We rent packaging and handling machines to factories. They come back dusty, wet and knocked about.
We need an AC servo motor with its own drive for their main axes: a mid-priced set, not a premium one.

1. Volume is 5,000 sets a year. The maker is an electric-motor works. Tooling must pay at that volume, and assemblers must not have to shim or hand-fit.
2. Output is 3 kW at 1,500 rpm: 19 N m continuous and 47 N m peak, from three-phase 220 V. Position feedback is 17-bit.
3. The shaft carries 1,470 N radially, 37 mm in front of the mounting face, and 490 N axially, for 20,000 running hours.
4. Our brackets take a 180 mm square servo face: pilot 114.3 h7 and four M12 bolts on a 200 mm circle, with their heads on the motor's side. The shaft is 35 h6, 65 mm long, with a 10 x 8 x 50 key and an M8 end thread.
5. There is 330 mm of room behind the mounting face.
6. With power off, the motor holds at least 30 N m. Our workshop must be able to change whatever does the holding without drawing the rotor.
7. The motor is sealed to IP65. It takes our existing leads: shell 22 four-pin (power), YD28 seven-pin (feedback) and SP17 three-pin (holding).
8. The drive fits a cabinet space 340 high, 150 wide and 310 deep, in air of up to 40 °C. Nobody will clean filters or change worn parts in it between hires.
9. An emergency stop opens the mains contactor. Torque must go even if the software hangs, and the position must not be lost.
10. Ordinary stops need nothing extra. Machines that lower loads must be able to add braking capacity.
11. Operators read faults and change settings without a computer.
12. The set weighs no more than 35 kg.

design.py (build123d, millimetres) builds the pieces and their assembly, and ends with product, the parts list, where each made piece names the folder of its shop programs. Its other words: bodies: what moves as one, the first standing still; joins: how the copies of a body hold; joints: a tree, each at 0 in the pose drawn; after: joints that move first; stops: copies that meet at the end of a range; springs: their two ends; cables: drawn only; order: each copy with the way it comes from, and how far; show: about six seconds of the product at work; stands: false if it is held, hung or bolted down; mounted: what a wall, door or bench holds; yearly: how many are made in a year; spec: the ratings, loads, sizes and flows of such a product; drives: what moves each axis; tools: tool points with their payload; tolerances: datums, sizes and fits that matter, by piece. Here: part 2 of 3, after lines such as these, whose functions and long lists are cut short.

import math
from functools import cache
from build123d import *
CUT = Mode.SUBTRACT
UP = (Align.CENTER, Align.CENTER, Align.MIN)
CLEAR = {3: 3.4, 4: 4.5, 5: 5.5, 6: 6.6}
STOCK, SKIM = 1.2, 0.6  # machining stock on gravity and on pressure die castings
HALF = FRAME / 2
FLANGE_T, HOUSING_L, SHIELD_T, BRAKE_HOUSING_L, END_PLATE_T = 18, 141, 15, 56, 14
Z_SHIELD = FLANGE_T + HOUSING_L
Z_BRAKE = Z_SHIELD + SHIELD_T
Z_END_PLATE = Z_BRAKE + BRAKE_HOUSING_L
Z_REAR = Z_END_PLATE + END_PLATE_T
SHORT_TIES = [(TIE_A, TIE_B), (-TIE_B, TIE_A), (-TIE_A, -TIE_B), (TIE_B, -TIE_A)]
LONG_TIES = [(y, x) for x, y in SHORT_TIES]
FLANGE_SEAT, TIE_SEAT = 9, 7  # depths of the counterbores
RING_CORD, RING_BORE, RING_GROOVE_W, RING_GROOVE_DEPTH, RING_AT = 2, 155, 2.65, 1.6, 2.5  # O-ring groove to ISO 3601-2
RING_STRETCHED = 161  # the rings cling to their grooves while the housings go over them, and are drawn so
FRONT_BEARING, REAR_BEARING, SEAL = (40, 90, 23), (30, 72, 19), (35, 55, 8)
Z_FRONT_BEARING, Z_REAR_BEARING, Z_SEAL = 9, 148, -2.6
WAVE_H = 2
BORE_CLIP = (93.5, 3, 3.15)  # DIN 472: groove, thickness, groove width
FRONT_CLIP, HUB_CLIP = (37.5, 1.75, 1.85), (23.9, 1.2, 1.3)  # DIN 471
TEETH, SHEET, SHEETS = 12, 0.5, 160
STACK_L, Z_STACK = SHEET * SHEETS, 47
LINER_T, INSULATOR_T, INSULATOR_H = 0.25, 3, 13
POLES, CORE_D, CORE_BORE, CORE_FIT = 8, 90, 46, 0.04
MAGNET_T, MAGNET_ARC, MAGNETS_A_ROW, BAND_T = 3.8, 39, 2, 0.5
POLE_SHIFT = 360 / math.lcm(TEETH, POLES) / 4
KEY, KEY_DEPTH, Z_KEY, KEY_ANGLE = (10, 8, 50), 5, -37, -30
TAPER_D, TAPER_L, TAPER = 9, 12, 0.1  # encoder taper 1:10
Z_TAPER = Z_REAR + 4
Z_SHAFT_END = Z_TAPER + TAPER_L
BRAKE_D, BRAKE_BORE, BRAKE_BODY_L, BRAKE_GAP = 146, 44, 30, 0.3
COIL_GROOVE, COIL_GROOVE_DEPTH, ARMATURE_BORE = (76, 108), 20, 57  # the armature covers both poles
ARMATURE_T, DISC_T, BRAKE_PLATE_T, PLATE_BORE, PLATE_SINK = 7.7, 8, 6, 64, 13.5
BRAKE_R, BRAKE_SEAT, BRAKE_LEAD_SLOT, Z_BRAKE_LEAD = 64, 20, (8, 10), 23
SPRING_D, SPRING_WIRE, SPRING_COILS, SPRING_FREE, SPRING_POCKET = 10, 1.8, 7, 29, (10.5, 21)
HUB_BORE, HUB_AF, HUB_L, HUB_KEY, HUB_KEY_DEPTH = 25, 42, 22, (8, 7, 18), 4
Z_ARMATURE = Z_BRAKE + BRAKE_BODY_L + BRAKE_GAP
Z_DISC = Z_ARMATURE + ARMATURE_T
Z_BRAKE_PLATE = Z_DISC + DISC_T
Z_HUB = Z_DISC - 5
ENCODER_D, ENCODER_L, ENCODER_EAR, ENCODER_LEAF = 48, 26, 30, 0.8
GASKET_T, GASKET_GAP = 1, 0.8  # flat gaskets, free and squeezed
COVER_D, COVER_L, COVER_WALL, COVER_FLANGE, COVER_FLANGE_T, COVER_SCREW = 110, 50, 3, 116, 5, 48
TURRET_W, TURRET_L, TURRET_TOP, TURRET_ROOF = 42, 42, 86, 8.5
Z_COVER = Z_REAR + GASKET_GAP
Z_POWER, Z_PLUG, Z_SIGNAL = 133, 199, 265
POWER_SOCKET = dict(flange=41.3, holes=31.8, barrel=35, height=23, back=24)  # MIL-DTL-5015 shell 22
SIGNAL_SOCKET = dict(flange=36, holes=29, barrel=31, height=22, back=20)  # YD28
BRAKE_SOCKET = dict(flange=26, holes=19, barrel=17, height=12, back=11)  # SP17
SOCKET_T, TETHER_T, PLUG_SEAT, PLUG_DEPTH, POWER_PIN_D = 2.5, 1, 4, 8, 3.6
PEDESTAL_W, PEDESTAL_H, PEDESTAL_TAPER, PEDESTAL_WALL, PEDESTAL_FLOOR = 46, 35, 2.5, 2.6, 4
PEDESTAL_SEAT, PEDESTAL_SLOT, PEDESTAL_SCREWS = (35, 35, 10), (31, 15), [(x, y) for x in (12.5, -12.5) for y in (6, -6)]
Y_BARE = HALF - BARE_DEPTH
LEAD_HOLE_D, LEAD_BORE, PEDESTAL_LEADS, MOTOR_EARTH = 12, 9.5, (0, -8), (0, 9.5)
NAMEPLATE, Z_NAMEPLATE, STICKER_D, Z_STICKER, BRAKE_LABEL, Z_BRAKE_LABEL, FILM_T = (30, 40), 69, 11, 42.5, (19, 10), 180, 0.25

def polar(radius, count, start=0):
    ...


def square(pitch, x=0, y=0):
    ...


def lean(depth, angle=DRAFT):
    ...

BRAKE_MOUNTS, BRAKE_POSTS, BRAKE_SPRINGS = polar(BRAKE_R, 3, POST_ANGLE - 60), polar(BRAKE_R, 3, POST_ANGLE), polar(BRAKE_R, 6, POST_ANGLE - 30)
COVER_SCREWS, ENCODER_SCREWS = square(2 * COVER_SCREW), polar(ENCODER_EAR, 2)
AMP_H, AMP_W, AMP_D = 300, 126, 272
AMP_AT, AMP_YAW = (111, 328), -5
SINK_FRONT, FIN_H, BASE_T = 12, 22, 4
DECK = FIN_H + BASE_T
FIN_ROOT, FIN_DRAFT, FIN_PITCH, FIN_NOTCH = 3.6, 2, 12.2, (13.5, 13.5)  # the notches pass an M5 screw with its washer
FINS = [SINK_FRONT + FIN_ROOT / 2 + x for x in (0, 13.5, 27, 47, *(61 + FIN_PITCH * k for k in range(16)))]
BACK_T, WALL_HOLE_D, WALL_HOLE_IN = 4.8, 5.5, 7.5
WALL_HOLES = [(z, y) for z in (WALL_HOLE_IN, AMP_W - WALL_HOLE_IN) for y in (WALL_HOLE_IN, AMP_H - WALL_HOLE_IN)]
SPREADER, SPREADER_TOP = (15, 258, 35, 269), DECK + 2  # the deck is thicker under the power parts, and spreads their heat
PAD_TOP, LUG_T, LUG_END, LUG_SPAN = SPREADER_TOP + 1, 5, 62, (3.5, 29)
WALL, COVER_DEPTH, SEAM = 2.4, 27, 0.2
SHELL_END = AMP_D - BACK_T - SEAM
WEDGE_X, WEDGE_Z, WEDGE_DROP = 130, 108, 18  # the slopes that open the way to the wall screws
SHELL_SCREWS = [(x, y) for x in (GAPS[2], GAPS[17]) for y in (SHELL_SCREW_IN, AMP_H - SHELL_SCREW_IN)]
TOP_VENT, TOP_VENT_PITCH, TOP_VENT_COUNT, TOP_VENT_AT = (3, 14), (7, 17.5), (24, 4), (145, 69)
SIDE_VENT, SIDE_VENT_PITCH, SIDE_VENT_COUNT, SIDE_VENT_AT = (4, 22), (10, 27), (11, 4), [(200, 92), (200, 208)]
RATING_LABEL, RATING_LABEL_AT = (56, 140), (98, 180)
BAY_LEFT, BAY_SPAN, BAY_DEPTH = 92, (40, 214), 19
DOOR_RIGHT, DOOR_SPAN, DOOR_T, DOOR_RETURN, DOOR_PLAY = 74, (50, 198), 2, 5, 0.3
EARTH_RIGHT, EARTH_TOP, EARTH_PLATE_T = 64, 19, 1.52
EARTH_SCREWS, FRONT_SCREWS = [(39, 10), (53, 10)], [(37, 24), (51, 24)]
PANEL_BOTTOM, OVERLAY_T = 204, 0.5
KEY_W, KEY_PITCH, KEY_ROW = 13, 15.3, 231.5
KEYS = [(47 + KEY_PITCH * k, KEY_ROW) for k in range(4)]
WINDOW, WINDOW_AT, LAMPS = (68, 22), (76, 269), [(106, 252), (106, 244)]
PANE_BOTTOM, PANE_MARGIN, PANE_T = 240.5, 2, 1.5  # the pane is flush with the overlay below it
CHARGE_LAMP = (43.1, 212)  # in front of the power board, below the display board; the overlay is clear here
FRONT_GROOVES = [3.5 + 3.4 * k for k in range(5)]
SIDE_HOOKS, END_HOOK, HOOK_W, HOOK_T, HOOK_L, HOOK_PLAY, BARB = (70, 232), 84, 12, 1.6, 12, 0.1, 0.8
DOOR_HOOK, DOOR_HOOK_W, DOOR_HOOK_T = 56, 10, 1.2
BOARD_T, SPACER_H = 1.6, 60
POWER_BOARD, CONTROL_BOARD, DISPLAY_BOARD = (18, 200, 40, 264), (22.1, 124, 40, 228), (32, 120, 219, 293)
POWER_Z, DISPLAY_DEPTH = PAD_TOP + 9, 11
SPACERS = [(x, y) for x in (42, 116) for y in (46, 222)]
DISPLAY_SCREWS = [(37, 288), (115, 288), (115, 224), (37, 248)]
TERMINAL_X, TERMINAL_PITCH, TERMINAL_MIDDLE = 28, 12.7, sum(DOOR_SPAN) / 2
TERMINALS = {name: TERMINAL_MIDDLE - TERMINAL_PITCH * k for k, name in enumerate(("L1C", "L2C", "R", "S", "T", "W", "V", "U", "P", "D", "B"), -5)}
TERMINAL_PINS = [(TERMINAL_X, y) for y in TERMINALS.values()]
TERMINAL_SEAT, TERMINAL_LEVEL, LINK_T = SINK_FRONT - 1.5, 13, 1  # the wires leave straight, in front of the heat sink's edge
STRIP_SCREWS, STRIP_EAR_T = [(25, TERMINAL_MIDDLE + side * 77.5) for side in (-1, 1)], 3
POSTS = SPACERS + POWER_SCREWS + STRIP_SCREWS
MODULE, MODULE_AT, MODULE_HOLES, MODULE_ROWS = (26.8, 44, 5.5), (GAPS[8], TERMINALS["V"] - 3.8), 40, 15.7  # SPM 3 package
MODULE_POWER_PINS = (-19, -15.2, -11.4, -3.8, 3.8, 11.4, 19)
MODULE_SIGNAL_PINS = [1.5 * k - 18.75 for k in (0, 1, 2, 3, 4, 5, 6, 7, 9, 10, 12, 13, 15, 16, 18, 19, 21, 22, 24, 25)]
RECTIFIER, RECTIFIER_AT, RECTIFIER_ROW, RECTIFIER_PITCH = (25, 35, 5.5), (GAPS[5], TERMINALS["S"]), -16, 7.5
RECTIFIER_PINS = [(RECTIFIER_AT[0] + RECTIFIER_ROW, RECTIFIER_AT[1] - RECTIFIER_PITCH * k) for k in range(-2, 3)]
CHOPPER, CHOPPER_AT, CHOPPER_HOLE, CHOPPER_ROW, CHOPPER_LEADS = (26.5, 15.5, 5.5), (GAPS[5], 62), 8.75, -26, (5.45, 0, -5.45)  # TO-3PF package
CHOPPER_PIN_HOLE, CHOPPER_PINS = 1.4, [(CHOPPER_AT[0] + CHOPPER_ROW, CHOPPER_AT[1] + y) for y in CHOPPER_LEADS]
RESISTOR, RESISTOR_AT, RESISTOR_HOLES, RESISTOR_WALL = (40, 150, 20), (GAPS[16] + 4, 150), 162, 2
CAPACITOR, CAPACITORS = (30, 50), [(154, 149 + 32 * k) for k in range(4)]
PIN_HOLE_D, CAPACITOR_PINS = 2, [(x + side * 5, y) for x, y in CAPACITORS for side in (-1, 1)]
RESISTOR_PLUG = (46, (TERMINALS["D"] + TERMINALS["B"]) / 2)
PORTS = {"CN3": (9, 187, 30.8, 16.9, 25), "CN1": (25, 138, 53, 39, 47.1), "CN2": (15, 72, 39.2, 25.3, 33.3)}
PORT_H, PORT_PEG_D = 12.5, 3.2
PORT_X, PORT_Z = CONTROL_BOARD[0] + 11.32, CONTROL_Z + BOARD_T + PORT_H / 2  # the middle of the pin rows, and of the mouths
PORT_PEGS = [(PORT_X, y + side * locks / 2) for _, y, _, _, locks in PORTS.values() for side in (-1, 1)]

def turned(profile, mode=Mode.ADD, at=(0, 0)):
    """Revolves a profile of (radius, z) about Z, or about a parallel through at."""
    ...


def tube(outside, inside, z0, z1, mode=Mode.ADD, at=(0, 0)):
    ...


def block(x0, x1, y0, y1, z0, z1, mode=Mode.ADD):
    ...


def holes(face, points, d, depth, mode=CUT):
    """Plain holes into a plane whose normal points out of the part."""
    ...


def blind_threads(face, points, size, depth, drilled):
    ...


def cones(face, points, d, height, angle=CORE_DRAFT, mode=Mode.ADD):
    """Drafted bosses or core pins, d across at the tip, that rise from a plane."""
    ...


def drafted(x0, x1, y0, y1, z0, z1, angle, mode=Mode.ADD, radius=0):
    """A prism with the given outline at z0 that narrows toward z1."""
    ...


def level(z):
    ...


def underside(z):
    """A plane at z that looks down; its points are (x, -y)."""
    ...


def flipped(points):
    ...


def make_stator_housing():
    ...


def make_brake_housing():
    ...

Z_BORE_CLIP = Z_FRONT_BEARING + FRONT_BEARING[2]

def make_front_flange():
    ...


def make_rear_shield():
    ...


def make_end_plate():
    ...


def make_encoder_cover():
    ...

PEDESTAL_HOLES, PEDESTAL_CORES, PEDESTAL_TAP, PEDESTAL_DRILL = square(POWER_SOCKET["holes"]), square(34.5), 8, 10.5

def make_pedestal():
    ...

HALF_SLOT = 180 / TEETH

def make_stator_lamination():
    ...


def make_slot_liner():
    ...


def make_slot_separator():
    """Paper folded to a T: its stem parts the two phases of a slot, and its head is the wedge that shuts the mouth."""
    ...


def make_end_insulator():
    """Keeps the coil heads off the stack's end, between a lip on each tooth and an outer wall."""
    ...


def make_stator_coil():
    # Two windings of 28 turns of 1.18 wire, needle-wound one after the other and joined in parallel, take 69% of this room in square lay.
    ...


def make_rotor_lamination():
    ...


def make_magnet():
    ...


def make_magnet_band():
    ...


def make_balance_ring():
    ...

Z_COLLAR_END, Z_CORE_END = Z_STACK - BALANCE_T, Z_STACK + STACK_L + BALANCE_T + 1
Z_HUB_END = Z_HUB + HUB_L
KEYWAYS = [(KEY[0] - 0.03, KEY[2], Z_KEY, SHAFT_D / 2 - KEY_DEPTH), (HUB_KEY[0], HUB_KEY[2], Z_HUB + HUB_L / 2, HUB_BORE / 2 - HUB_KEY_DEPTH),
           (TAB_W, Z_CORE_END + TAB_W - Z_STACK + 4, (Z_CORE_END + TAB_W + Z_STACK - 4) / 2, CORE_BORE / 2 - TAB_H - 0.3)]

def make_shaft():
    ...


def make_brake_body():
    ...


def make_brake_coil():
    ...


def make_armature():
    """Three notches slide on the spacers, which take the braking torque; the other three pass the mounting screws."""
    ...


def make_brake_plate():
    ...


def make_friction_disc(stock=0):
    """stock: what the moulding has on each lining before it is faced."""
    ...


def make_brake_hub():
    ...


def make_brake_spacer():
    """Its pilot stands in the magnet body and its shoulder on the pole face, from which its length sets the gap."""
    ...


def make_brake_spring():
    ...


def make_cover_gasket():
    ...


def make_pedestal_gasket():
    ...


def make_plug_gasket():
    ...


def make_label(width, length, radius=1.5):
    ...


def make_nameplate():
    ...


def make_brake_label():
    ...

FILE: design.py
def make_sticker():
    with BuildPart() as sticker:
        Cylinder(STICKER_D / 2, FILM_T, align=UP)
    return sticker.part


# ---- Bought parts of the motor
def make_inner_ring(bore, outside, width):
    r, shoulder, pitch = bore / 2, bore / 2 + 0.13 * (outside - bore), (bore + outside) / 4
    with BuildPart() as ring:
        turned([(r + 1, 0), (shoulder, 0), (shoulder, width), (r + 1, width), (r, width - 1), (r, 1)])
        with Locations((0, 0, width / 2)):
            Torus(pitch, 0.15 * (outside - bore) + 0.02, mode=CUT)
    return ring.part


def make_outer_ring(bore, outside, width):
    r, shoulder, lip = outside / 2, outside / 2 - 0.13 * (outside - bore), bore / 2 + 0.13 * (outside - bore) + 0.05
    with BuildPart() as ring:
        turned([(shoulder, 0), (r - 1, 0), (r, 1), (r, width - 1), (r - 1, width), (shoulder, width), (shoulder, width - 0.6), (lip, width - 0.6), (lip, width - 2),
                (shoulder, width - 2), (shoulder, 2), (lip, 2), (lip, 0.6), (shoulder, 0.6)])
        with Locations((0, 0, width / 2)):
            Torus((bore + outside) / 4, 0.15 * (outside - bore))
    return ring.part


def make_oil_seal():
    r, outer, width = SEAL[0] / 2, SEAL[1] / 2, SEAL[2]
    with BuildPart() as seal:
        turned([(r + 0.3, 0.8), (r + 2, 1), (r + 2.6, 0), (outer - 0.4, 0), (outer, 0.4), (outer, width), (outer - 1.8, width), (outer - 1.8, 2.2), (r + 3, 2.2),
                (r + 2.6, 6.5), (r + 0.8, 6.5), (r - 0.2, 5.2), (r + 1.2, 2.6)])
    return seal.part


def make_circlip(outside, inside, thickness, gap=5):
    with BuildPart() as clip:
        tube(outside, inside, 0, thickness)
        block(0, outside, -gap / 2, gap / 2, 0, thickness, CUT)
    return clip.part


def make_wave_washer():
    with BuildPart() as washer:
        tube(REAR_BEARING[1] - 1, REAR_BEARING[1] - 11, 0, WAVE_H)
    return washer.part


def make_o_ring():
    with BuildPart() as ring:
        Torus((RING_STRETCHED + RING_CORD) / 2, RING_CORD / 2)
    return ring.part


def make_key(width, height, length):
    with BuildPart() as key:
        with BuildSketch(Plane.YZ):
            SlotOverall(length, width, rotation=90)
        extrude(amount=height)
    return key.part


ENCODER_HUB_D, ENCODER_HUB_L, Z_ENCODER_SCREW, ENCODER_PLUG_H = 16, 24, Z_SHAFT_END + 7, 4


def make_encoder_body():
    """With the leaf mount whose ears are screwed to the end plate."""
    with BuildPart() as body:
        tube(ENCODER_D, ENCODER_HUB_D + 0.1, 4, 4 + ENCODER_L)
        tube(ENCODER_D - 12, 0, 10, 14, CUT)
        with BuildSketch():
            SlotCenterToCenter(2 * ENCODER_EAR, 10)
            Circle(ENCODER_D / 2 - 3, mode=CUT)
            with Locations(*ENCODER_SCREWS):
                Circle(CLEAR[3] / 2, mode=CUT)
        extrude(amount=ENCODER_LEAF)
        for side in (1, -1):
            block(side * (ENCODER_D / 2 - 3), side * (ENCODER_D / 2 - 3 + ENCODER_LEAF), -5, 5, 0, 4)
        z = Z_SIGNAL - Z_REAR  # the keyed socket, with the lead's plug in it
        block(-6, 6, ENCODER_D / 2 - 2, ENCODER_D / 2 + ENCODER_PLUG_H, z - 3, z + 3)
        block(-2, 2, ENCODER_D / 2 - 2, ENCODER_D / 2 + ENCODER_PLUG_H - 1, z + 3, z + 4)
    return body.part


def make_encoder_hub():
    """With the code disc."""
    with BuildPart() as hub:
        tube(ENCODER_HUB_D, CLEAR[4], 0, ENCODER_HUB_L)
        tube(ENCODER_D - 13, ENCODER_HUB_D, 7.5, 8.5)
        turned([(0, 0), (TAPER_D / 2, 0), ((TAPER_D - TAPER * (TAPER_L + 1)) / 2, TAPER_L + 1), (0, TAPER_L + 1)], CUT)
        tube(9, 0, Z_ENCODER_SCREW - Z_TAPER, ENCODER_HUB_L, CUT)
    return hub.part


POWER_PINS, SIGNAL_PINS = polar(7, 4), [(0, 0), *polar(7, 6)]


def make_socket(flange, holes, barrel, height, back, pins=(), pin_d=0, thread_depth=0.7):
    """A flanged circular socket with its coupling thread and insert."""
    r, root, crests = barrel / 2, barrel / 2 - thread_depth, int((height - 8) / 1.5) if thread_depth else 0
    thread = [p for k in range(crests) for p in ((root, height - 1.5 * (crests - k) - 1), (r, height - 1.5 * (crests - k) - 0.25))]
    with BuildPart() as socket:
        with BuildSketch():
            RectangleRounded(flange, flange, 3)
            with Locations(*square(holes)):
                Circle(CLEAR[3] / 2, mode=CUT)
        extrude(amount=SOCKET_T)
        turned([(0, -4), (back / 2, -4), (back / 2, 1), (root, 1), *thread, (root, height - 1), (r - 1.2, height), (r - 2.6, height), (r - 2.6, 6), (0, 6)])
        block(-1, 1, r - 3.8, r - 2.4, 6, height - 1)
        for at in pins:
            tube(pin_d, 0, -4, 6, CUT, at)
            tube(pin_d + 1, 0, 0, 2, CUT, at)
    return socket.part


def make_contact(d, height):
    with BuildPart() as contact:
        Cylinder(d / 2, height + 9, align=UP)
        fillet(contact.edges().sort_by(Axis.Z)[-1], 0.4 * d)
        tube(d + 1, 0, 9, 11)
    return contact.part


def make_brake_plug():
    """Coupling ring, tapered back shell, gland nut."""
    r = BRAKE_SOCKET["barrel"] / 2
    with BuildPart() as plug:
        turned([(r, 0), (10, 0), (10.4, 0.6), (10.4, 16), (9.8, 17), (9.2, 17), (8.3, 32), (7, 33), (7, 38), (6.8, 38), (6.8, 51), (6, 54), (4.2, 56), (2.8, 56), (2.8, 52),
                (0, 52), (0, PLUG_DEPTH), (r, PLUG_DEPTH)])
        for z, length, flats in ((32.5, 4, 14.5), (38.5, 10, 14)):
            with BuildSketch(level(z)):
                RegularPolygon(flats / 2, 6, major_radius=False)
            extrude(amount=length)
    return plug.part


def make_dust_cap(socket, d, depth, middle, slope, shift=0):
    """A soft cap that hangs on its strap from a tether plate under the socket. middle: of its closed end, from that plate; slope: of the strap there."""
    down = Vector(-math.cos(math.radians(slope)), 0, -math.sin(math.radians(slope)))
    base = Plane((middle[0], shift, middle[1]), down, (down.Z, 0, -down.X))
    start, end = Vector(-socket["flange"] / 2 + 1, shift, TETHER_T / 2), base.from_local_coords((1 - d / 2, 0, TETHER_T / 2 + 0.1))
    with BuildPart() as cap:
        with BuildSketch():
            RectangleRounded(socket["flange"], socket["flange"], 3)
            Circle(socket["back"] / 2 + 0.2, mode=CUT)
            with Locations(*square(socket["holes"])):
                Circle(CLEAR[3] / 2, mode=CUT)
        extrude(amount=TETHER_T)
        with BuildLine() as strap:
            Line(start, start + (-4.5, 0, 0))
            Spline(start + (-4.5, 0, 0), end - 2 * down, tangents=((-1, 0, 0), down), tangent_scalars=(0.6, 1))
            Line(end - 2 * down, end)
        with BuildSketch(Plane.YZ.shift_origin((0, shift, TETHER_T / 2)).offset(start.X)):
            Rectangle(7.5, TETHER_T)
        sweep(path=strap.wire())
        with BuildSketch(base):
            Circle(d / 2)
        extrude(amount=depth)
        with BuildSketch(base):
            with Locations((d / 2, 0)):
                SlotOverall(18, 7)
        extrude(amount=1.4)
        holes(base.offset(depth), [(0, 0)], d - 4, depth - 1.6)
        with Locations(base.offset(depth - 3)):  # the bead that grips the socket's thread
            Torus(d / 2 - 1.8, 0.8)
    return cap.part


def make_lead_bush():
    r, bore = LEAD_HOLE_D / 2, LEAD_BORE / 2
    with BuildPart() as bush:
        turned([(bore, 1.2), (r + 1.2, 1.2), (r + 1.2, 0), (r + 0.1, 0), (r + 0.1, -8), (r - 0.4, -8.5), (bore, -8.5)])
    return bush.part


LUG_LEAF = 0.8


def make_earth_lug():
    with BuildPart() as lug:
        tube(8, 4.3, 0, LUG_LEAF)
        block(3, 8, -2, 2, 0, LUG_LEAF)
        tube(3.6, 0, 0, 7, at=(6.5, 0))
    return lug.part


def make_cap_screw(d, length):
    """ISO 4762"""
    head = {4: 7, 6: 10}[d]
    with BuildPart() as screw:
        turned([(0, -length), (0.4 * d, -length), (d / 2, 0.1 * d - length), (d / 2, 0), (head / 2, 0), (head / 2, 0.9 * d), (0.45 * head, d), (0, d)])
        with BuildSketch(level(d)):
            RegularPolygon((d - 1) / 2, 6, major_radius=False)
        extrude(amount=-0.55 * d, mode=CUT)
    return screw.part


def make_sunk_screw(d, length):
    """ISO 10642"""
    with BuildPart() as screw:
        turned([(0, -length), (0.4 * d, -length), (d / 2, 0.1 * d - length), (d / 2, -0.62 * d), (1.12 * d, 0), (0, 0)])
        with BuildSketch():
            RegularPolygon({4: 2.5, 6: 4}[d] / 2, 6, major_radius=False)
        extrude(amount=-0.4 * d, mode=CUT)
    return screw.part


def make_pan_screw(d, length):
    """ISO 7045, and tapping screws with the same head"""
    head, high = {2.9: (5.5, 2.4), 3: (5.6, 2.4), 4: (8, 3.1)}[d]
    tip = (0.3, 0.8 * d) if d == 2.9 else (0.39 * d, 0.12 * d)
    with BuildPart() as screw:
        turned([(0, -length), (tip[0], -length), (d / 2, tip[1] - length), (d / 2, 0), (head / 2, 0), (head / 2, 0.45 * high), (0.42 * head, 0.8 * high), (0.29 * head, high), (0, high)])
        with BuildSketch(level(high)):
            Rectangle(0.55 * head, 0.13 * head)
            Rectangle(0.13 * head, 0.55 * head)
        extrude(amount=-0.6 * high, mode=CUT)
    return screw.part


WASHER_T = 0.5


def make_washer(outside, inside):
    with BuildPart() as washer:
        tube(outside, inside, 0, WASHER_T)
    return washer.part


# ---- Amplifier: heat sink
def front_face(x):
    """The plane across the amplifier at x, seen from the front; its points are (z, y)."""
    return Plane((x, 0, 0), (0, 0, 1), (-1, 0, 0))


MODULE_SCREWS = [(MODULE_AT[0], MODULE_AT[1] + s * MODULE_HOLES / 2) for s in (1, -1)]
RESISTOR_SCREWS = [(RESISTOR_AT[0] - 4, RESISTOR_AT[1] + s * RESISTOR_HOLES / 2) for s in (1, -1)]
POWER_PART_SCREWS = [*MODULE_SCREWS, RECTIFIER_AT, CHOPPER_AT]
PADS = [(MODULE_AT, MODULE[0], MODULE[1] + 6), (RECTIFIER_AT, RECTIFIER[0], RECTIFIER[1] + 2), ((CHOPPER_AT[0] - CHOPPER_HOLE, CHOPPER_AT[1]), CHOPPER[0], CHOPPER[1] + 2),
        (RESISTOR_AT, RESISTOR[0] + 2, RESISTOR_HOLES + 14)]
POST_D, POST_TAP, POST_DRILL = 7, 7.5, 10


@cache
def sink_casting():
    half_tip, back = FIN_ROOT / 2 - lean(FIN_H, FIN_DRAFT), lean(AMP_W - DECK, 0.55)
    with BuildSketch(Plane.XZ) as comb:
        Polygon((SINK_FRONT - 0.1, DECK), (FINS[0] - half_tip, 0), (FINS[0] + half_tip, 0), (FINS[0] + FIN_ROOT / 2, FIN_H),
                *[p for x in FINS[1:] for p in ((x - FIN_ROOT / 2, FIN_H), (x - half_tip, 0), (x + half_tip, 0), (x + FIN_ROOT / 2, FIN_H))],
                (AMP_D - BACK_T, FIN_H), (AMP_D - BACK_T + lean(FIN_H), 0), (AMP_D - lean(DECK, 1), 0), (AMP_D, DECK),
                (AMP_D - back, AMP_W), (AMP_D - BACK_T + back, AMP_W), (AMP_D - BACK_T, DECK), align=None)
        fillet(comb.vertices().filter_by(lambda v: min(abs(v.Y), abs(v.Y - FIN_H)) < 0.01), 0.9)
    drop, step = FIN_NOTCH
    with BuildSketch(front_face(0)) as side:
        low = [(AMP_W + 1, lean(AMP_W + 1 - DECK, 0.55)), (DECK, 0), (-1, lean(DECK + 1))]
        Polygon(*low, *[(z, AMP_H - y) for z, y in low[::-1]], align=None)
    with BuildSketch(front_face(0)) as notches:
        Polygon((-3, -3), (step, -3), (step, drop - 0.4), (1.5, drop), (-3, drop + 4.5), align=None)
        fillet(notches.vertices().filter_by(lambda v: v.X > 1 and v.Y > 0), 2)
        mirror(about=Plane.XZ.offset(-AMP_H / 2))
    with BuildPart() as casting:
        extrude(comb.sketch, AMP_H, dir=(0, 1, 0))
        extrude(side.sketch, AMP_D + 1, dir=(1, 0, 0), mode=Mode.INTERSECT)
        extrude(notches.sketch, FINS[-1] + 4, dir=(1, 0, 0), mode=CUT)
        drafted(*SPREADER, DECK, SPREADER_TOP, 10, radius=4)
        for at, width, length in PADS:
            with BuildSketch(level(SPREADER_TOP)):
                with Locations(at):
                    RectangleRounded(width + 0.6, length + 0.6, 3)
            extrude(amount=PAD_TOP + SKIM - SPREADER_TOP, taper=10)
        cones(level(SPREADER_TOP), POSTS, POST_D, POWER_Z + SKIM - SPREADER_TOP)
        with BuildSketch(level(DECK)):
            with Locations((SINK_FRONT - 0.1, LUG_SPAN[0])):
                Rectangle(LUG_T + 1.8, LUG_SPAN[1] - LUG_SPAN[0], align=Align.MIN)
        extrude(amount=LUG_END - DECK, taper=1)
    return casting.part


LUG_FACE = SINK_FRONT + 0.8


def make_heat_sink():
    with BuildPart() as sink:
        add(sink_casting())
        for (x, y), width, length in PADS:
            block(x - width / 2 - 1, x + width / 2 + 1, y - length / 2 - 1, y + length / 2 + 1, PAD_TOP, PAD_TOP + 1, CUT)
        holes(level(POWER_Z + 1), POSTS, POST_D + 2, 1)
        block(0, LUG_FACE, 0, LUG_SPAN[1] + 1, DECK + 0.5, LUG_END + 1, CUT)
        blind_threads(level(POWER_Z), POSTS, 3, POST_TAP, POST_DRILL)
        holes(level(PAD_TOP), POWER_PART_SCREWS + RESISTOR_SCREWS, 3, PAD_TOP - FIN_H)
        holes(level(DECK), SHELL_SCREWS, CLEAR[3], BASE_T)
        holes(front_face(LUG_FACE), EARTH_SCREWS, 4, LUG_T + 2)
        holes(front_face(LUG_FACE), FRONT_SCREWS, 3, LUG_T + 2)
        holes(front_face(AMP_D - BACK_T), WALL_HOLES, WALL_HOLE_D, BACK_T)
    return sink.part


# ---- Amplifier: side shell
SHELL_FRONT, SHELL_ROOF = COVER_DEPTH + SEAM, AMP_W - WALL
SHELL_WALL = 2  # top and bottom, at the rim; draft thickens them toward the roof
HOOK_WINDOW = (COVER_DEPTH + HOOK_L - 0.15, COVER_DEPTH + HOOK_L + 5)
COLUMN_W, COLUMN_H, PILOT_HOLE = 6.4, 10.5, 2.3


def wedge(x, inset=0.0):
    """How far the slope at a rear corner has come in at x."""
    return (x - WEDGE_X) * WEDGE_DROP / (SHELL_END - WEDGE_X) + inset


def corner_wedges(inset, top_draft, side_draft):
    """What the two slopes take off the corners; with an inset, off the room inside."""
    z0, z1, x0, x1 = WEDGE_Z - inset, AMP_W + 1, WEDGE_X - 60, AMP_D + 60
    with BuildPart() as wedges:
        for x in (x0, x1):
            y = wedge(x, inset)
            with BuildSketch(front_face(x)):
                Polygon((z0, y), (z1, y + lean(z1 - z0, top_draft)), (z1, -12), (z0 - lean(y + 12, side_draft), -12), align=None)
        loft()
        mirror(about=Plane.XZ.offset(-AMP_H / 2))
    return wedges.part


@cache
def shell_room():
    """The inside of the shell, open at both ends, less the screw columns."""
    low = [(DECK, SHELL_WALL), (SHELL_ROOF, SHELL_WALL + lean(SHELL_ROOF - DECK, 0.55))]
    with BuildPart() as room:
        with BuildSketch(front_face(-20)) as section:
            Polygon(*low, *[(z, AMP_H - y) for z, y in low[::-1]], align=None)
            fillet(section.vertices().group_by(Axis.X)[-1], 1)
        extrude(amount=-AMP_D - 60)
        add(corner_wedges(WALL, 1, 1), mode=CUT)
        for x, y in SHELL_SCREWS:
            with BuildSketch(level(DECK)):
                with Locations((x, 0 if y < AMP_H / 2 else AMP_H)):
                    RectangleRounded(COLUMN_W, 2 * COLUMN_H, 2.5)
            extrude(amount=AMP_W - DECK, taper=-0.55, mode=CUT)
    return room.part


def make_side_shell():
    with BuildPart() as shell:
        block(SHELL_FRONT, SHELL_END, 0, AMP_H, DECK, AMP_W)
        add(corner_wedges(0, 1, 1), mode=CUT)
        add(shell_room(), mode=CUT)
        for y in (0, AMP_H):
            block(*HOOK_WINDOW, y - 4, y + 4, END_HOOK - HOOK_W / 2 - SEAM, END_HOOK + HOOK_W / 2 + SEAM, CUT)
        for x, y in SHELL_SCREWS:  # the columns are cored from outside
            z0, z1 = DECK + 13, (WEDGE_Z if x > WEDGE_X else AMP_W) - 3
            with BuildSketch(Plane.XZ.offset(0 if y < AMP_H / 2 else -AMP_H)):
                with Locations((x, (z0 + z1) / 2)):
                    Rectangle(3.2, z1 - z0)
            extrude(amount=COLUMN_H - 2, dir=(0, 1 if y < AMP_H / 2 else -1, 0), taper=1.5, mode=CUT)
        holes(underside(DECK), flipped(SHELL_SCREWS), PILOT_HOLE, 10.5)
        with BuildSketch(level(AMP_W)):
            with Locations(*SIDE_VENT_AT), GridLocations(*SIDE_VENT_PITCH, *SIDE_VENT_COUNT):
                Rectangle(*SIDE_VENT)
            with Locations(*[(sum(HOOK_WINDOW) / 2, y) for y in SIDE_HOOKS]):
                Rectangle(HOOK_WINDOW[1] - HOOK_WINDOW[0], HOOK_W + 2 * SEAM)
        extrude(amount=-WALL, mode=CUT)
        with BuildSketch(Plane.XZ):
            with Locations(TOP_VENT_AT), GridLocations(*TOP_VENT_PITCH, *TOP_VENT_COUNT):
                Rectangle(*TOP_VENT)
        extrude(amount=-AMP_H, mode=CUT)
    return shell.part


# ---- Amplifier: front. These pieces lie in the front's own view, with Z out of the face.
COVER_LEFT, COVER_TAPER = DECK + SEAM, 0.6


@cache
def cover_body(wall):
    """The front cover's outer body, or with a wall the room inside it."""
    with BuildPart() as body:
        drafted(COVER_LEFT + wall, AMP_W - wall, wall, AMP_H - wall, -COVER_DEPTH, -wall, COVER_TAPER)
        drafted(BAY_LEFT - wall, AMP_W + 9, BAY_SPAN[0] - wall, BAY_SPAN[1] + wall, 0, -BAY_DEPTH - wall, 1, CUT)
        drafted(0, EARTH_RIGHT + wall, -9, EARTH_TOP + wall, 0, -LUG_FACE, 1, CUT)
    return body.part


def hook_profile():
    """A cover hook, along the depth and outward from the inside of the shell's wall."""
    catch = -COVER_DEPTH - HOOK_L
    return [(-COVER_DEPTH, 0), (catch, 0), (catch, BARB + HOOK_PLAY), (catch - 1, BARB + HOOK_PLAY), (catch - 4, -0.5), (catch - 4, -HOOK_T + 0.2), (-COVER_DEPTH, -HOOK_T)]


HOOK_ROOTS = [(Plane((SHELL_ROOF - HOOK_PLAY, y, 0), (0, 0, 1), (0, 1, 0)), BAY_DEPTH + 1 if BAY_SPAN[0] < y < BAY_SPAN[1] else 1) for y in SIDE_HOOKS]
END_HOOK_IN = SHELL_WALL + lean(END_HOOK + HOOK_W / 2 - DECK, 0.55) + HOOK_PLAY
HOOK_ROOTS += [(Plane((END_HOOK, y, 0), (0, 0, 1), (side, 0, 0)), 1) for y, side in ((END_HOOK_IN, 1), (AMP_H - END_HOOK_IN, -1))]
DOOR_LEDGE = 1.8


@cache
def front_features():
    """What stands inside the front cover: collar, bosses and the roots of the hooks."""
    y0, y1 = DOOR_SPAN
    with BuildPart() as inside:
        drafted(COVER_LEFT + 1, DOOR_RIGHT + 2.2, y0 - 2.4, y1 + 2.4, -1, -SINK_FRONT + SEAM, 1)
        cones(underside(-1), flipped(DISPLAY_SCREWS), 5.8, DISPLAY_DEPTH - 1, 1)
        cones(underside(-1), flipped(FRONT_SCREWS), 6.8, LUG_FACE - 1, 1)
        for plane, root in HOOK_ROOTS:
            with BuildSketch(plane):
                Polygon((-root, 1), (-COVER_DEPTH, 1), (-COVER_DEPTH, -HOOK_T), (-root, -HOOK_T - lean(COVER_DEPTH - root, 0.6)), align=None)
            extrude(amount=HOOK_W / 2, both=True)
    return inside.part


@cache
def door_opening():
    y0, y1 = DOOR_SPAN
    with BuildPart() as opening:
        block(0, DOOR_RIGHT, y0, y1, -DOOR_T, 0)
        drafted(0, DOOR_RIGHT - DOOR_LEDGE, y0, y1, -DOOR_T, -SINK_FRONT + SEAM, 0.6)
        for y in (y0, y1):  # ledges for the terminal cover's ends; they reach up to its hooks, and keep it from sliding out sideways
            drafted(COVER_LEFT + 6, DOOR_HOOK - DOOR_HOOK_W / 2 - DOOR_PLAY, y - DOOR_LEDGE, y + DOOR_LEDGE, -SINK_FRONT + SEAM, -DOOR_T, 0.6, CUT)
    return opening.part


def pane_outline(play=0.0):
    x0, x1, y0, y1 = COVER_LEFT + PANE_MARGIN, AMP_W - PANE_MARGIN, PANE_BOTTOM, AMP_H - PANE_MARGIN
    with BuildSketch() as outline:
        with Locations(((x0 + x1) / 2, (y0 + y1) / 2)):
            RectangleRounded(x1 - x0 + 2 * play, y1 - y0 + 2 * play, 1.5 + play)
    return outline.sketch


def make_display_window():
    """The wall between the operator and the display board."""
    with BuildPart() as window:
        extrude(pane_outline(), PANE_T)
    return window.part


def make_front_cover():
    with BuildPart() as cover:
        add(cover_body(0))
        add(cover_body(WALL), mode=CUT)
        block(0, COVER_LEFT + WALL + 1, WALL + 0.2, AMP_H - WALL - 0.2, -COVER_DEPTH, -SINK_FRONT + SEAM, CUT)
        add(front_features())
        add(door_opening(), mode=CUT)
        for plane, _ in HOOK_ROOTS:
            with BuildSketch(plane):
                Polygon(*hook_profile(), align=None)
            extrude(amount=HOOK_W / 2, both=True)
        with BuildSketch():
            with Locations(WINDOW_AT):
                RectangleRounded(*WINDOW, 1.5)
            with Locations(*KEYS):
                RectangleRounded(KEY_W + 0.6, KEY_W + 0.6, 1.3)
            with Locations(*LAMPS, CHARGE_LAMP):
                Circle(1.6)
        extrude(amount=-WALL, mode=CUT)
        extrude(pane_outline(SEAM), OVERLAY_T - PANE_T, mode=CUT)
        with BuildSketch(level(-BAY_DEPTH)):
            for _, y, length, _, _ in PORTS.values():
                with Locations((PORT_Z, y)):
                    RectangleRounded(PORT_H - 1, length + 1, 2)
        extrude(amount=-WALL, mode=CUT)
        for y in FRONT_GROOVES:
            block(EARTH_RIGHT + 1.5, AMP_W, y - 0.7, y + 0.7, -0.5, 0, CUT)
        cones(level(-DISPLAY_DEPTH), DISPLAY_SCREWS, PILOT_HOLE - 0.1, DISPLAY_DEPTH - WALL, 0.6, CUT)
        cones(level(-LUG_FACE), FRONT_SCREWS, CLEAR[3], LUG_FACE, 0.6, CUT)
    return cover.part


def door_hook_profile():
    """Along the depth, and outward from the cover's end; the barb's back is a ramp, which lets go at a pull of about 30 N."""
    catch, reach = -SINK_FRONT + SEAM - 0.1, DOOR_PLAY + 0.65
    return [(-1, 0), (-DOOR_T, 0), (catch, 0.12), (catch - 0.8, reach), (catch - 1.3, reach), (catch - 3.5, -0.3), (catch - 3.5, -DOOR_HOOK_T + 0.1), (-1, -DOOR_HOOK_T - 0.2)]


def door_hook_lane(y0, y1, z):
    """The hooks' width, which narrows with its draft down to z."""
    root, tip = DOOR_HOOK_W / 2, DOOR_HOOK_W / 2 - lean(-z, 1)
    with BuildPart() as lane:
        with BuildSketch(Plane.XZ.offset(-y0)):
            Polygon((DOOR_HOOK - root, 0), (DOOR_HOOK - tip, z), (DOOR_HOOK + tip, z), (DOOR_HOOK + root, 0), align=None)
        extrude(amount=y0 - y1)
    return lane.part


def make_terminal_cover():
    x0, x1, y0, y1 = COVER_LEFT + 0.3, DOOR_RIGHT - DOOR_PLAY, DOOR_SPAN[0] + DOOR_PLAY, DOOR_SPAN[1] - DOOR_PLAY
    with BuildPart() as door:
        with BuildSketch(Plane.XZ.offset(-y0)) as section:
            Polygon((x1, 0), (x0 + 0.1, 0), (x0, -DOOR_RETURN), (x0 + DOOR_T - 0.1, -DOOR_RETURN), (x0 + DOOR_T, -DOOR_T), (x1, -DOOR_T), align=None)
            fillet(section.vertices().sort_by_distance((x0, 0, 0))[0], 1.2)
        extrude(amount=y0 - y1)
        for y, side in ((y1, 1), (y0, -1)):
            with BuildSketch(Plane((DOOR_HOOK, y, 0), (0, 0, 1), (-side, 0, 0))) as hook:
                Polygon(*door_hook_profile(), align=None)
            add(extrude(hook.sketch, HOOK_W, both=True, mode=Mode.PRIVATE) & door_hook_lane(y - 3, y + 3, -20))
    return door.part


def make_overlay():
    x0, x1, top = COVER_LEFT + PANE_MARGIN, AMP_W - PANE_MARGIN, PANE_BOTTOM - SEAM
    with BuildPart() as overlay:
        with BuildSketch() as outline:
            Polygon((x0, PANEL_BOTTOM), (BAY_LEFT - 1, PANEL_BOTTOM), (BAY_LEFT - 1, BAY_SPAN[1] + 1), (x1, BAY_SPAN[1] + 1), (x1, top), (x0, top), align=None)
            fillet(outline.vertices(), 1)
            with Locations(KEY_MIDDLE):
                RectangleRounded(3 * KEY_PITCH + KEY_W + 1, KEY_W + 1, 1.5, mode=CUT)
        extrude(amount=OVERLAY_T)
    return overlay.part


KEY_MIDDLE, KEY_TOP, SWITCH_H, KEY_PLAY = ((KEYS[0][0] + KEYS[-1][0]) / 2, KEY_ROW), 1, 5, 0.4
MAT = (3 * KEY_PITCH + KEY_W + 6, KEY_W + 6)


def make_key_pad():
    """Four keys on a thin mat, whose rim stands on the display board."""
    (x, y), (width, height) = KEY_MIDDLE, MAT
    with BuildPart() as pad:
        drafted(x - width / 2, x + width / 2, y - height / 2, y + height / 2, -DISPLAY_DEPTH, -WALL, 1, radius=2)
        drafted(x - width / 2 + 1.6, x + width / 2 - 1.6, y - height / 2 + 1.6, y + height / 2 - 1.6, -DISPLAY_DEPTH, -WALL - 0.8, 1, CUT, 1)
        for u, v in KEYS:
            drafted(u - KEY_W / 2, u + KEY_W / 2, v - KEY_W / 2, v + KEY_W / 2, -WALL, KEY_TOP, 1, radius=1)
        cones(level(KEY_TOP), KEYS, KEY_W - 4, 0.4, 70)
        cones(underside(-WALL - 0.8), flipped(KEYS), 4, DISPLAY_DEPTH - SWITCH_H - KEY_PLAY - WALL - 0.8)
    return pad.part


def make_earth_plate():
    with BuildPart() as plate:
        with BuildSketch():
            with Locations(((COVER_LEFT + EARTH_RIGHT) / 2 + 0.2, EARTH_TOP / 2 + 0.2)):
                RectangleRounded(EARTH_RIGHT - COVER_LEFT - 2, EARTH_TOP - 2, 1.5)
            with Locations(*EARTH_SCREWS):
                Circle(CLEAR[4] / 2, mode=CUT)
        extrude(amount=EARTH_PLATE_T)
    return plate.part


def make_rating_label():
    return make_label(*RATING_LABEL, 3)


# ---- Amplifier: boards
INSULATION_T, ACCESS_D = 0.5, 7

def make_insulating_sheet():
    x0, x1, y0, y1 = POWER_BOARD
    with BuildPart() as sheet:
        with BuildSketch():
            with Locations(((x0 + x1) / 2, (y0 + y1) / 2)):
                RectangleRounded(x1 - x0 + 4, y1 - y0 + 4, 3)
            with Locations(*POSTS):
                Circle(POST_D / 2 + 1.5, mode=CUT)
            for at, width, length in PADS[:-1]:
                with Locations(at):
                    RectangleRounded(width + 1.5, length + 1.5, 3, mode=CUT)
        extrude(amount=INSULATION_T)
    return sheet.part


def bare_board(outline, screws, *others):
    """others: places and diameter, each."""
    x0, x1, y0, y1 = outline
    with BuildPart() as board:
        block(x0, x1, y0, y1, 0, BOARD_T)
        for places, d in ((screws, 3.2), *others):
            holes(level(BOARD_T), places, d, BOARD_T)
    return board.part


def make_power_board():
    pins = [*CAPACITOR_PINS, *TERMINAL_PINS, *RECTIFIER_PINS, *[(MODULE_AT[0] - MODULE_ROWS, MODULE_AT[1] + y) for y in MODULE_POWER_PINS]]
    plug_pegs = [(RESISTOR_PLUG[0] + side * 6.17, RESISTOR_PLUG[1] + 3) for side in (-1, 1)]  # Mega-Fit header
    return bare_board(POWER_BOARD, POSTS, (POWER_PART_SCREWS, ACCESS_D), (pins, PIN_HOLE_D), (CHOPPER_PINS, CHOPPER_PIN_HOLE), (plug_pegs, 3))


def make_control_board():
    return bare_board(CONTROL_BOARD, SPACERS, (PORT_PEGS, PORT_PEG_D))


def make_display_board():
    return bare_board(DISPLAY_BOARD, DISPLAY_SCREWS)


# ---- Bought parts of the amplifier; thin leads are drawn up to the board, heavy pins through it
PIN_D, PIN_L = 1.85, 3


def bent_leads(x_body, x_row, z, places, width, through=0):
    with BuildSketch(level(z)) as arms:
        with Locations(*[((x_body + x_row) / 2, y) for y in places]):
            Rectangle(abs(x_row - x_body), width)
    extrude(arms.sketch, 0.5)
    with BuildSketch(level(z)) as legs:
        with Locations(*[(x_row, y) for y in places]):
            Rectangle(0.5, width)
    extrude(legs.sketch, POWER_Z - PAD_TOP - z + through)


def make_power_module():
    with BuildPart() as module:
        Box(*MODULE, align=UP)
        holes(level(MODULE[2]), [(0, MODULE_HOLES / 2), (0, -MODULE_HOLES / 2)], 3.3, MODULE[2])
        bent_leads(-12, -MODULE_ROWS, 3, MODULE_POWER_PINS, 1.8, PIN_L)
        bent_leads(12, MODULE_ROWS, 3, MODULE_SIGNAL_PINS, 0.6)
    return module.part


def make_rectifier():
    with BuildPart() as rectifier:
        Box(*RECTIFIER, align=UP)
        holes(level(RECTIFIER[2]), [(0, 0)], 3.3, RECTIFIER[2])
        bent_leads(-12, RECTIFIER_ROW, 2.5, [RECTIFIER_PITCH * k for k in range(-2, 3)], 1.8, PIN_L)
    return rectifier.part


def make_chopper():
    with BuildPart() as chopper:
        with Locations((-CHOPPER_HOLE, 0)):
            Box(*CHOPPER, align=UP)
        holes(level(CHOPPER[2]), [(0, 0)], 3.3, CHOPPER[2])
        bent_leads(-21, CHOPPER_ROW, 3, CHOPPER_LEADS, 1.2, PIN_L)
    return chopper.part


def make_resistor_core():
    """The wire winding and its thermal fuse in their cement."""
    with BuildPart() as core:
        with Locations(level(RESISTOR_WALL)):
            Box(RESISTOR[0] - 2 * RESISTOR_WALL, RESISTOR[1], RESISTOR[2] - 2 * RESISTOR_WALL, align=UP)
    return core.part


def make_resistor_case():
    with BuildPart() as case:
        Box(*RESISTOR, align=UP)
        chamfer(case.edges().filter_by(Axis.Y).group_by(Axis.Z)[-1], RESISTOR_WALL)
        Box(RESISTOR[0] - 10, RESISTOR_HOLES + 12, RESISTOR_WALL, align=UP)
        add(make_resistor_core(), mode=CUT)
        holes(level(RESISTOR_WALL), [(x - RESISTOR_AT[0], y - RESISTOR_AT[1]) for x, y in RESISTOR_SCREWS], CLEAR[3], RESISTOR_WALL)
    return case.part


def make_bus_capacitor():
    r, height = CAPACITOR[0] / 2, CAPACITOR[1]
    with BuildPart() as capacitor:
        turned([(0, 0), (r - 1, 0), (r, 1), (r, 3), (r - 1, 4), (r, 5), (r, height - 1), (r - 1, height), (0, height)])
        holes(level(0), polar(5, 2), PIN_D, PIN_L, Mode.ADD)
    return capacitor.part


def make_terminal_strip():
    """A barrier strip whose screws face the front; the wires come in from the left. Its two ears are screwed down on the heat sink's posts."""
    low, high = min(TERMINALS.values()) - TERMINAL_PITCH / 2 - 1, max(TERMINALS.values()) + TERMINAL_PITCH / 2 + 1
    front, screws, head = DOOR_T + 1, [(TERMINAL_LEVEL, y) for y in TERMINALS.values()], TERMINAL_SEAT - LINK_T - 3
    with BuildPart() as strip:
        block(front, TERMINAL_X + 6, low, high, 0, 27)
        with BuildSketch():
            SlotCenterPoint((STRIP_SCREWS[0][0], TERMINAL_MIDDLE), STRIP_SCREWS[0], 10)
        extrude(amount=STRIP_EAR_T)
        holes(level(STRIP_EAR_T), STRIP_SCREWS, CLEAR[3], STRIP_EAR_T)
        for y in TERMINALS.values():
            block(front, TERMINAL_SEAT, y - TERMINAL_PITCH / 2 + 1, y + TERMINAL_PITCH / 2 - 1, 0, 24, CUT)
        holes(level(0), TERMINAL_PINS, PIN_D, PIN_L, Mode.ADD)
        holes(front_face(head), screws, 4, TERMINAL_SEAT - head, Mode.ADD)
        holes(front_face(head), screws, 8, 3, Mode.ADD)
        with BuildSketch(front_face(head)):
            with Locations(*screws):
                Rectangle(5, 1)
                Rectangle(1, 5)
        extrude(amount=-2, mode=CUT)
    return strip.part


def make_terminal_link():
    """Two legs under the screws of P and D, joined round the barrier between them."""
    with BuildPart() as link:
        with BuildSketch(front_face(TERMINAL_SEAT)):
            with Locations((-3, (TERMINALS["P"] + TERMINALS["D"]) / 2)):
                Rectangle(5, TERMINAL_PITCH + 8)
            with Locations(*[(TERMINAL_LEVEL, TERMINALS[name]) for name in "PD"]):
                Rectangle(TERMINAL_LEVEL + 1, 8, align=(Align.MAX, Align.CENTER))
                Circle(4)
                Circle(2.1, mode=CUT)
        extrude(amount=LINK_T)
    return link.part


def make_charge_lamp():
    """Its light guide reaches forward to the hole in the front; the live leads stay back on the power board."""
    z, y, tip = CHARGE_LAMP[0] - POWER_Z - BOARD_T, CHARGE_LAMP[1], WALL + 1.6
    with BuildPart() as lamp:
        block(POWER_BOARD[0] + 3, POWER_BOARD[0] + 9, y - 3, y + 3, 0, z + 3)
        holes(front_face(tip), [(z, y)], 5, POWER_BOARD[0] + 4 - tip, Mode.ADD)
    return lamp.part


def make_port(ways, height, length, shell, locks):
    """A right-angle D-sub socket; its flange stands at the board's edge, and two soldered board locks hold it and earth its shell."""
    face = BAY_DEPTH + WALL + 0.3
    with BuildPart() as port:
        block(face, PORT_X + 3, height - length / 2, height + length / 2, 0, PORT_H)
        holes(level(0), [(PORT_X, height + side * locks / 2) for side in (-1, 1)], PORT_PEG_D - 0.1, PIN_L, Mode.ADD)
        with BuildSketch(front_face(face)) as mouth:
            with Locations((PORT_H / 2, height)):
                Trapezoid(shell, 7.9, 80, rotation=90)
            fillet(mouth.vertices(), 2.4)
        extrude(amount=6)
        with BuildSketch(front_face(face)):
            with Locations((PORT_H / 2, height - locks / 2), (PORT_H / 2, height + locks / 2)):
                RegularPolygon(2.7, 6)
                Circle(1.3, mode=CUT)
        extrude(amount=5.5)
        holes(front_face(face - 6), [(PORT_H / 2 + 1.42 * (-1) ** k, height + 1.385 * (k - (ways - 1) / 2)) for k in range(ways)], 1.1, 4)
    return port.part


def make_board_spacer():
    with BuildPart() as spacer:
        with BuildSketch():
            RegularPolygon(2.75, 6, major_radius=False)
        extrude(amount=SPACER_H)
        holes(level(0), [(0, 0)], 3, 6, Mode.ADD)
        holes(level(SPACER_H), [(0, 0)], 3, 8)
    return spacer.part


# ---- Places
MOTOR = Location(Plane((0, 0, HALF), (-1, 0, 0), (0, 1, 0)))
ROTOR = MOTOR * Rot(0, 0, KEY_ANGLE)
AMP = Pos(*AMP_AT) * Rot(0, 0, AMP_YAW) * Location(Plane((0, 0, 0), (-1, 0, 0), (0, 1, 0)))
FACE = AMP * Location(front_face(0))
OVER = Rot(180, 0, 0)


def along(z, at=(0, 0), turn=0, frame=MOTOR):
    return frame * Pos(*at, z) * Rot(0, 0, turn)


def on_top(z, height, at=(0, 0)):
    return MOTOR * Location(Plane((0, height, z), (1, 0, 0), (0, 1, 0))) * Pos(*at)


def inside(z, at=(0, 0)):
    return AMP * Pos(*at, z)


def on_face(z, at=(0, 0)):
    return FACE * Pos(*at, z)


Y_PEDESTAL = HALF + GASKET_GAP
Y_FLOOR, Y_POWER_TETHER = Y_PEDESTAL + PEDESTAL_FLOOR, Y_PEDESTAL + PEDESTAL_H
Y_POWER, Y_PLUG, Y_SIGNAL = Y_POWER_TETHER + GASKET_GAP, HALF + GASKET_GAP, TURRET_TOP + GASKET_GAP
RING_MIDDLE = RING_AT + RING_GROOVE_W / 2
O_RINGS = [FLANGE_T + RING_MIDDLE, Z_SHIELD - RING_MIDDLE, Z_BRAKE + RING_MIDDLE, Z_END_PLATE - RING_MIDDLE]
Z_SPRING = Z_BRAKE + BRAKE_BODY_L - SPRING_POCKET[1]

if __name__ == "__main__":
    stator_lamination, rotor_lamination, liner, coil, magnet = make_stator_lamination(), make_rotor_lamination(), make_slot_liner(), make_stator_coil(), make_magnet()
    insulator, balance_ring, o_ring, spacer, spring = make_end_insulator(), make_balance_ring(), make_o_ring(), make_brake_spacer(), make_brake_spring()
    m6x20, m6x90, m6x40, m4x12 = make_cap_screw(6, 20), make_cap_screw(6, 90), make_sunk_screw(6, 40), make_sunk_screw(4, 12)
    m3x6, m3x10, pan4x12, washer = make_pan_screw(3, 6), make_pan_screw(3, 10), make_pan_screw(4, 12), make_washer(7, 3.2)
    power_contact, signal_contact = make_contact(POWER_PIN_D, POWER_SOCKET["height"] - 3), make_contact(1.5, SIGNAL_SOCKET["height"] - 2)
    capacitor, board_spacer, m3x18, m4x8, tapping = make_bus_capacitor(), make_board_spacer(), make_pan_screw(3, 18), make_pan_screw(4, 8), make_pan_screw(2.9, 9.5)
    long_tapping, m3x8, serrated, separator = make_pan_screw(2.9, 13), make_pan_screw(3, 8), make_washer(6, 3.2), make_slot_separator()
    assembly = Compound(children=[
        along(0) * make_front_flange(),  # Front flange-1
        along(FLANGE_T) * make_stator_housing(),  # Stator housing-1
        along(Z_SHIELD) * make_rear_shield(),  # Rear shield-1
        along(Z_BRAKE) * make_brake_housing(),  # Brake housing-1
        along(Z_END_PLATE) * make_end_plate(),  # End plate-1
        along(Z_REAR) * make_cover_gasket(),  # Cover gasket-1
        along(Z_COVER) * make_encoder_cover(),  # Encoder cover-1
        *[along(z) * o_ring for z in O_RINGS],  # O-ring
        *[along(FLANGE_SEAT, p) * OVER * m6x20 for p in SHORT_TIES + LONG_TIES],  # Flange screw, thread lock
        *[along(Z_BRAKE - TIE_SEAT, p) * m6x20 for p in SHORT_TIES],  # Shield screw, thread lock
        *[along(Z_REAR - TIE_SEAT, p) * m6x90 for p in LONG_TIES],  # Tie screw, thread lock
        *[along(Z_COVER + COVER_FLANGE_T, p) * m4x12 for p in COVER_SCREWS],  # Encoder cover screw, thread lock
        *[along(Z_STACK + k * SHEET) * stator_lamination for k in range(SHEETS)],  # Stator lamination
        *[along(Z_STACK - INSULATOR_T, turn=(2 * k + 1) * HALF_SLOT) * liner for k in range(TEETH)],  # Slot liner
        *[along(Z_STACK + STACK_L / 2, turn=(2 * k + 1) * HALF_SLOT) * separator for k in range(TEETH)],  # Slot separator
        along(Z_STACK) * OVER * insulator,  # End insulator-1
        along(Z_STACK + STACK_L) * insulator,  # End insulator-2
        *[along(Z_STACK + STACK_L / 2, turn=2 * k * HALF_SLOT) * coil for k in range(TEETH)],  # Stator coil
        ROTOR * make_shaft(),  # Shaft-1
        ROTOR * Pos(KEYWAYS[0][3], 0, Z_KEY) * make_key(*KEY),  # Shaft key-1
        *[along(Z_STACK + k * SHEET, frame=ROTOR) * rotor_lamination for k in range(SHEETS // 2)],  # Rotor lamination
        *[along(Z_STACK + (k + 1) * SHEET, frame=ROTOR) * OVER * rotor_lamination for k in range(SHEETS // 2, SHEETS)],  # Rotor lamination
        *[along(z) * balance_ring for z in (Z_COLLAR_END, Z_STACK + STACK_L)],  # Balance ring
        *[along(Z_STACK + j * STACK_L / MAGNETS_A_ROW, turn=360 * k / POLES + (-1) ** j * POLE_SHIFT, frame=ROTOR) * magnet for j in range(MAGNETS_A_ROW) for k in range(POLES)],  # Magnet
        along(Z_STACK) * make_magnet_band(),  # Magnet band-1
        along(Z_FRONT_BEARING) * make_inner_ring(*FRONT_BEARING),  # Front bearing inner ring-1
        along(Z_FRONT_BEARING) * make_outer_ring(*FRONT_BEARING),  # Front bearing outer ring-1
        along(Z_REAR_BEARING) * make_inner_ring(*REAR_BEARING),  # Rear bearing inner ring-1
        along(Z_REAR_BEARING) * make_outer_ring(*REAR_BEARING),  # Rear bearing outer ring-1
        along(Z_REAR_BEARING + REAR_BEARING[2]) * make_wave_washer(),  # Wave washer-1
        along(Z_BORE_CLIP) * make_circlip(BORE_CLIP[0], 82.5, BORE_CLIP[1], 14),  # Bore circlip-1
        along(Z_FRONT_BEARING - FRONT_CLIP[1]) * make_circlip(46.5, *FRONT_CLIP[:2]),  # Shaft circlip-1
        along(Z_SEAL) * make_oil_seal(),  # Oil seal-1
        along(Z_BRAKE) * make_brake_body(),  # Brake body-1
        along(Z_BRAKE + BRAKE_BODY_L - COIL_GROOVE_DEPTH) * make_brake_coil(),  # Brake coil-1
        *[along(Z_BRAKE + BRAKE_BODY_L - BRAKE_SEAT, p) * m6x20 for p in BRAKE_MOUNTS],  # Brake screw, thread lock
        *[along(Z_SPRING, p) * spring for p in BRAKE_SPRINGS],  # Brake spring
        *[along(Z_BRAKE + BRAKE_BODY_L, p) * spacer for p in BRAKE_POSTS],  # Brake spacer
        along(Z_ARMATURE) * make_armature(),  # Brake armature-1
        along(Z_DISC, frame=ROTOR) * make_friction_disc(),  # Friction disc-1
        along(Z_BRAKE_PLATE) * make_brake_plate(),  # Brake plate-1
        *[along(Z_BRAKE_PLATE + BRAKE_PLATE_T, p) * m6x40 for p in BRAKE_POSTS],  # Brake plate screw, thread lock
        along(Z_HUB, frame=ROTOR) * make_brake_hub(),  # Brake hub-1
        ROTOR * Pos(KEYWAYS[1][3], 0, KEYWAYS[1][2]) * make_key(*HUB_KEY),  # Hub key-1
        along(Z_HUB_END, turn=180, frame=ROTOR) * make_circlip(30, *HUB_CLIP[:2], 4),  # Hub circlip-1
        along(Z_REAR) * make_encoder_body(),  # Encoder body-1
        along(Z_TAPER) * make_encoder_hub(),  # Encoder hub-1
        along(Z_ENCODER_SCREW) * make_cap_screw(4, 16),  # Encoder centre screw, thread lock-1
        *[along(Z_REAR + ENCODER_LEAF, p) * m3x6 for p in ENCODER_SCREWS],  # Encoder mount screw, thread lock
        on_top(Z_POWER, Y_BARE, PEDESTAL_LEADS) * make_lead_bush(),  # Lead bush-1
        on_top(Z_POWER, Y_BARE, MOTOR_EARTH) * Rot(0, 0, -90) * make_earth_lug(),  # Earth lug-1
        on_top(Z_POWER, Y_BARE + LUG_LEAF, MOTOR_EARTH) * make_washer(9, 4.3),  # Earth spring washer-1
        on_top(Z_POWER, Y_BARE + LUG_LEAF + WASHER_T, MOTOR_EARTH) * m4x8,  # Motor earth screw-1
        *[on_top(Z_POWER, Y_FLOOR, p) * pan4x12 for p in PEDESTAL_SCREWS],  # Pedestal screw, thread lock
        on_top(Z_POWER, HALF) * make_pedestal_gasket(),  # Pedestal gasket-1
        on_top(Z_POWER, Y_PEDESTAL) * make_pedestal(),  # Pedestal-1
        on_top(Z_POWER, Y_POWER_TETHER) * make_dust_cap(POWER_SOCKET, 40, 19, (-63, -40), 49),  # Power dust cap-1
        on_top(Z_POWER, Y_POWER) * make_socket(**POWER_SOCKET, pins=POWER_PINS, pin_d=POWER_PIN_D),  # Power socket-1
        *[on_top(Z_POWER, Y_POWER - 9, p) * power_contact for p in POWER_PINS],  # Power contact
        *[on_top(Z_POWER, Y_POWER + SOCKET_T, p) * serrated for p in PEDESTAL_HOLES],  # Serrated washer
        *[on_top(Z_POWER, Y_POWER + SOCKET_T + WASHER_T, p) * washer for p in PEDESTAL_HOLES],  # Socket washer
        *[on_top(Z_POWER, Y_POWER + SOCKET_T + 2 * WASHER_T, p) * m3x10 for p in PEDESTAL_HOLES],  # Power socket screw
        on_top(Z_PLUG, HALF) * make_plug_gasket(),  # Brake socket gasket-1
        on_top(Z_PLUG, Y_PLUG) * make_socket(**BRAKE_SOCKET, thread_depth=0),  # Brake socket-1
        on_top(Z_PLUG, Y_PLUG + PLUG_SEAT) * make_brake_plug(),  # Brake plug-1
        *[on_top(Z_PLUG, Y_PLUG + SOCKET_T, p) * m3x8 for p in square(BRAKE_SOCKET["holes"])],  # Socket screw, thread lock
        on_top(Z_SIGNAL, TURRET_TOP) * make_dust_cap(SIGNAL_SOCKET, 35, 16, (-44, -39), 55, -3.5),  # Encoder dust cap-1
        on_top(Z_SIGNAL, Y_SIGNAL) * make_socket(**SIGNAL_SOCKET, pins=SIGNAL_PINS, pin_d=1.5),  # Encoder socket-1
        *[on_top(Z_SIGNAL, Y_SIGNAL - 9, p) * signal_contact for p in SIGNAL_PINS],  # Encoder contact
        *[on_top(Z_SIGNAL, Y_SIGNAL + SOCKET_T, p) * washer for p in square(SIGNAL_SOCKET["holes"])],  # Socket washer
        *[on_top(Z_SIGNAL, Y_SIGNAL + SOCKET_T + WASHER_T, p) * m3x8 for p in square(SIGNAL_SOCKET["holes"])],  # Socket screw, thread lock
        on_top(Z_NAMEPLATE, HALF) * make_nameplate(),  # Nameplate-1
        on_top(Z_STICKER, HALF) * make_sticker(),  # Round sticker-1
        on_top(Z_BRAKE_LABEL, HALF) * make_brake_label(),  # Brake label-1
        AMP * make_heat_sink(),  # Heat sink-1
        inside(SPREADER_TOP) * make_insulating_sheet(),  # Insulating sheet-1
        inside(PAD_TOP, MODULE_AT) * make_power_module(),  # Power module-1
        inside(PAD_TOP, RECTIFIER_AT) * make_rectifier(),  # Rectifier-1
        inside(PAD_TOP, CHOPPER_AT) * make_chopper(),  # Chopper transistor-1
        inside(PAD_TOP, RESISTOR_AT) * make_resistor_case(),  # Braking resistor case-1
        inside(PAD_TOP, RESISTOR_AT) * make_resistor_core(),  # Braking resistor-1
        *[inside(PAD_TOP + MODULE[2], p) * m3x10 for p in POWER_PART_SCREWS],  # Module screw
        *[inside(PAD_TOP + RESISTOR_WALL, p) * m3x6 for p in RESISTOR_SCREWS],  # Resistor screw
        inside(POWER_Z) * make_power_board(),  # Power board-1
        *[inside(POWER_Z + BOARD_T, p) * capacitor for p in CAPACITORS],  # Bus capacitor
        inside(POWER_Z + BOARD_T) * make_terminal_strip(),  # Terminal strip-1
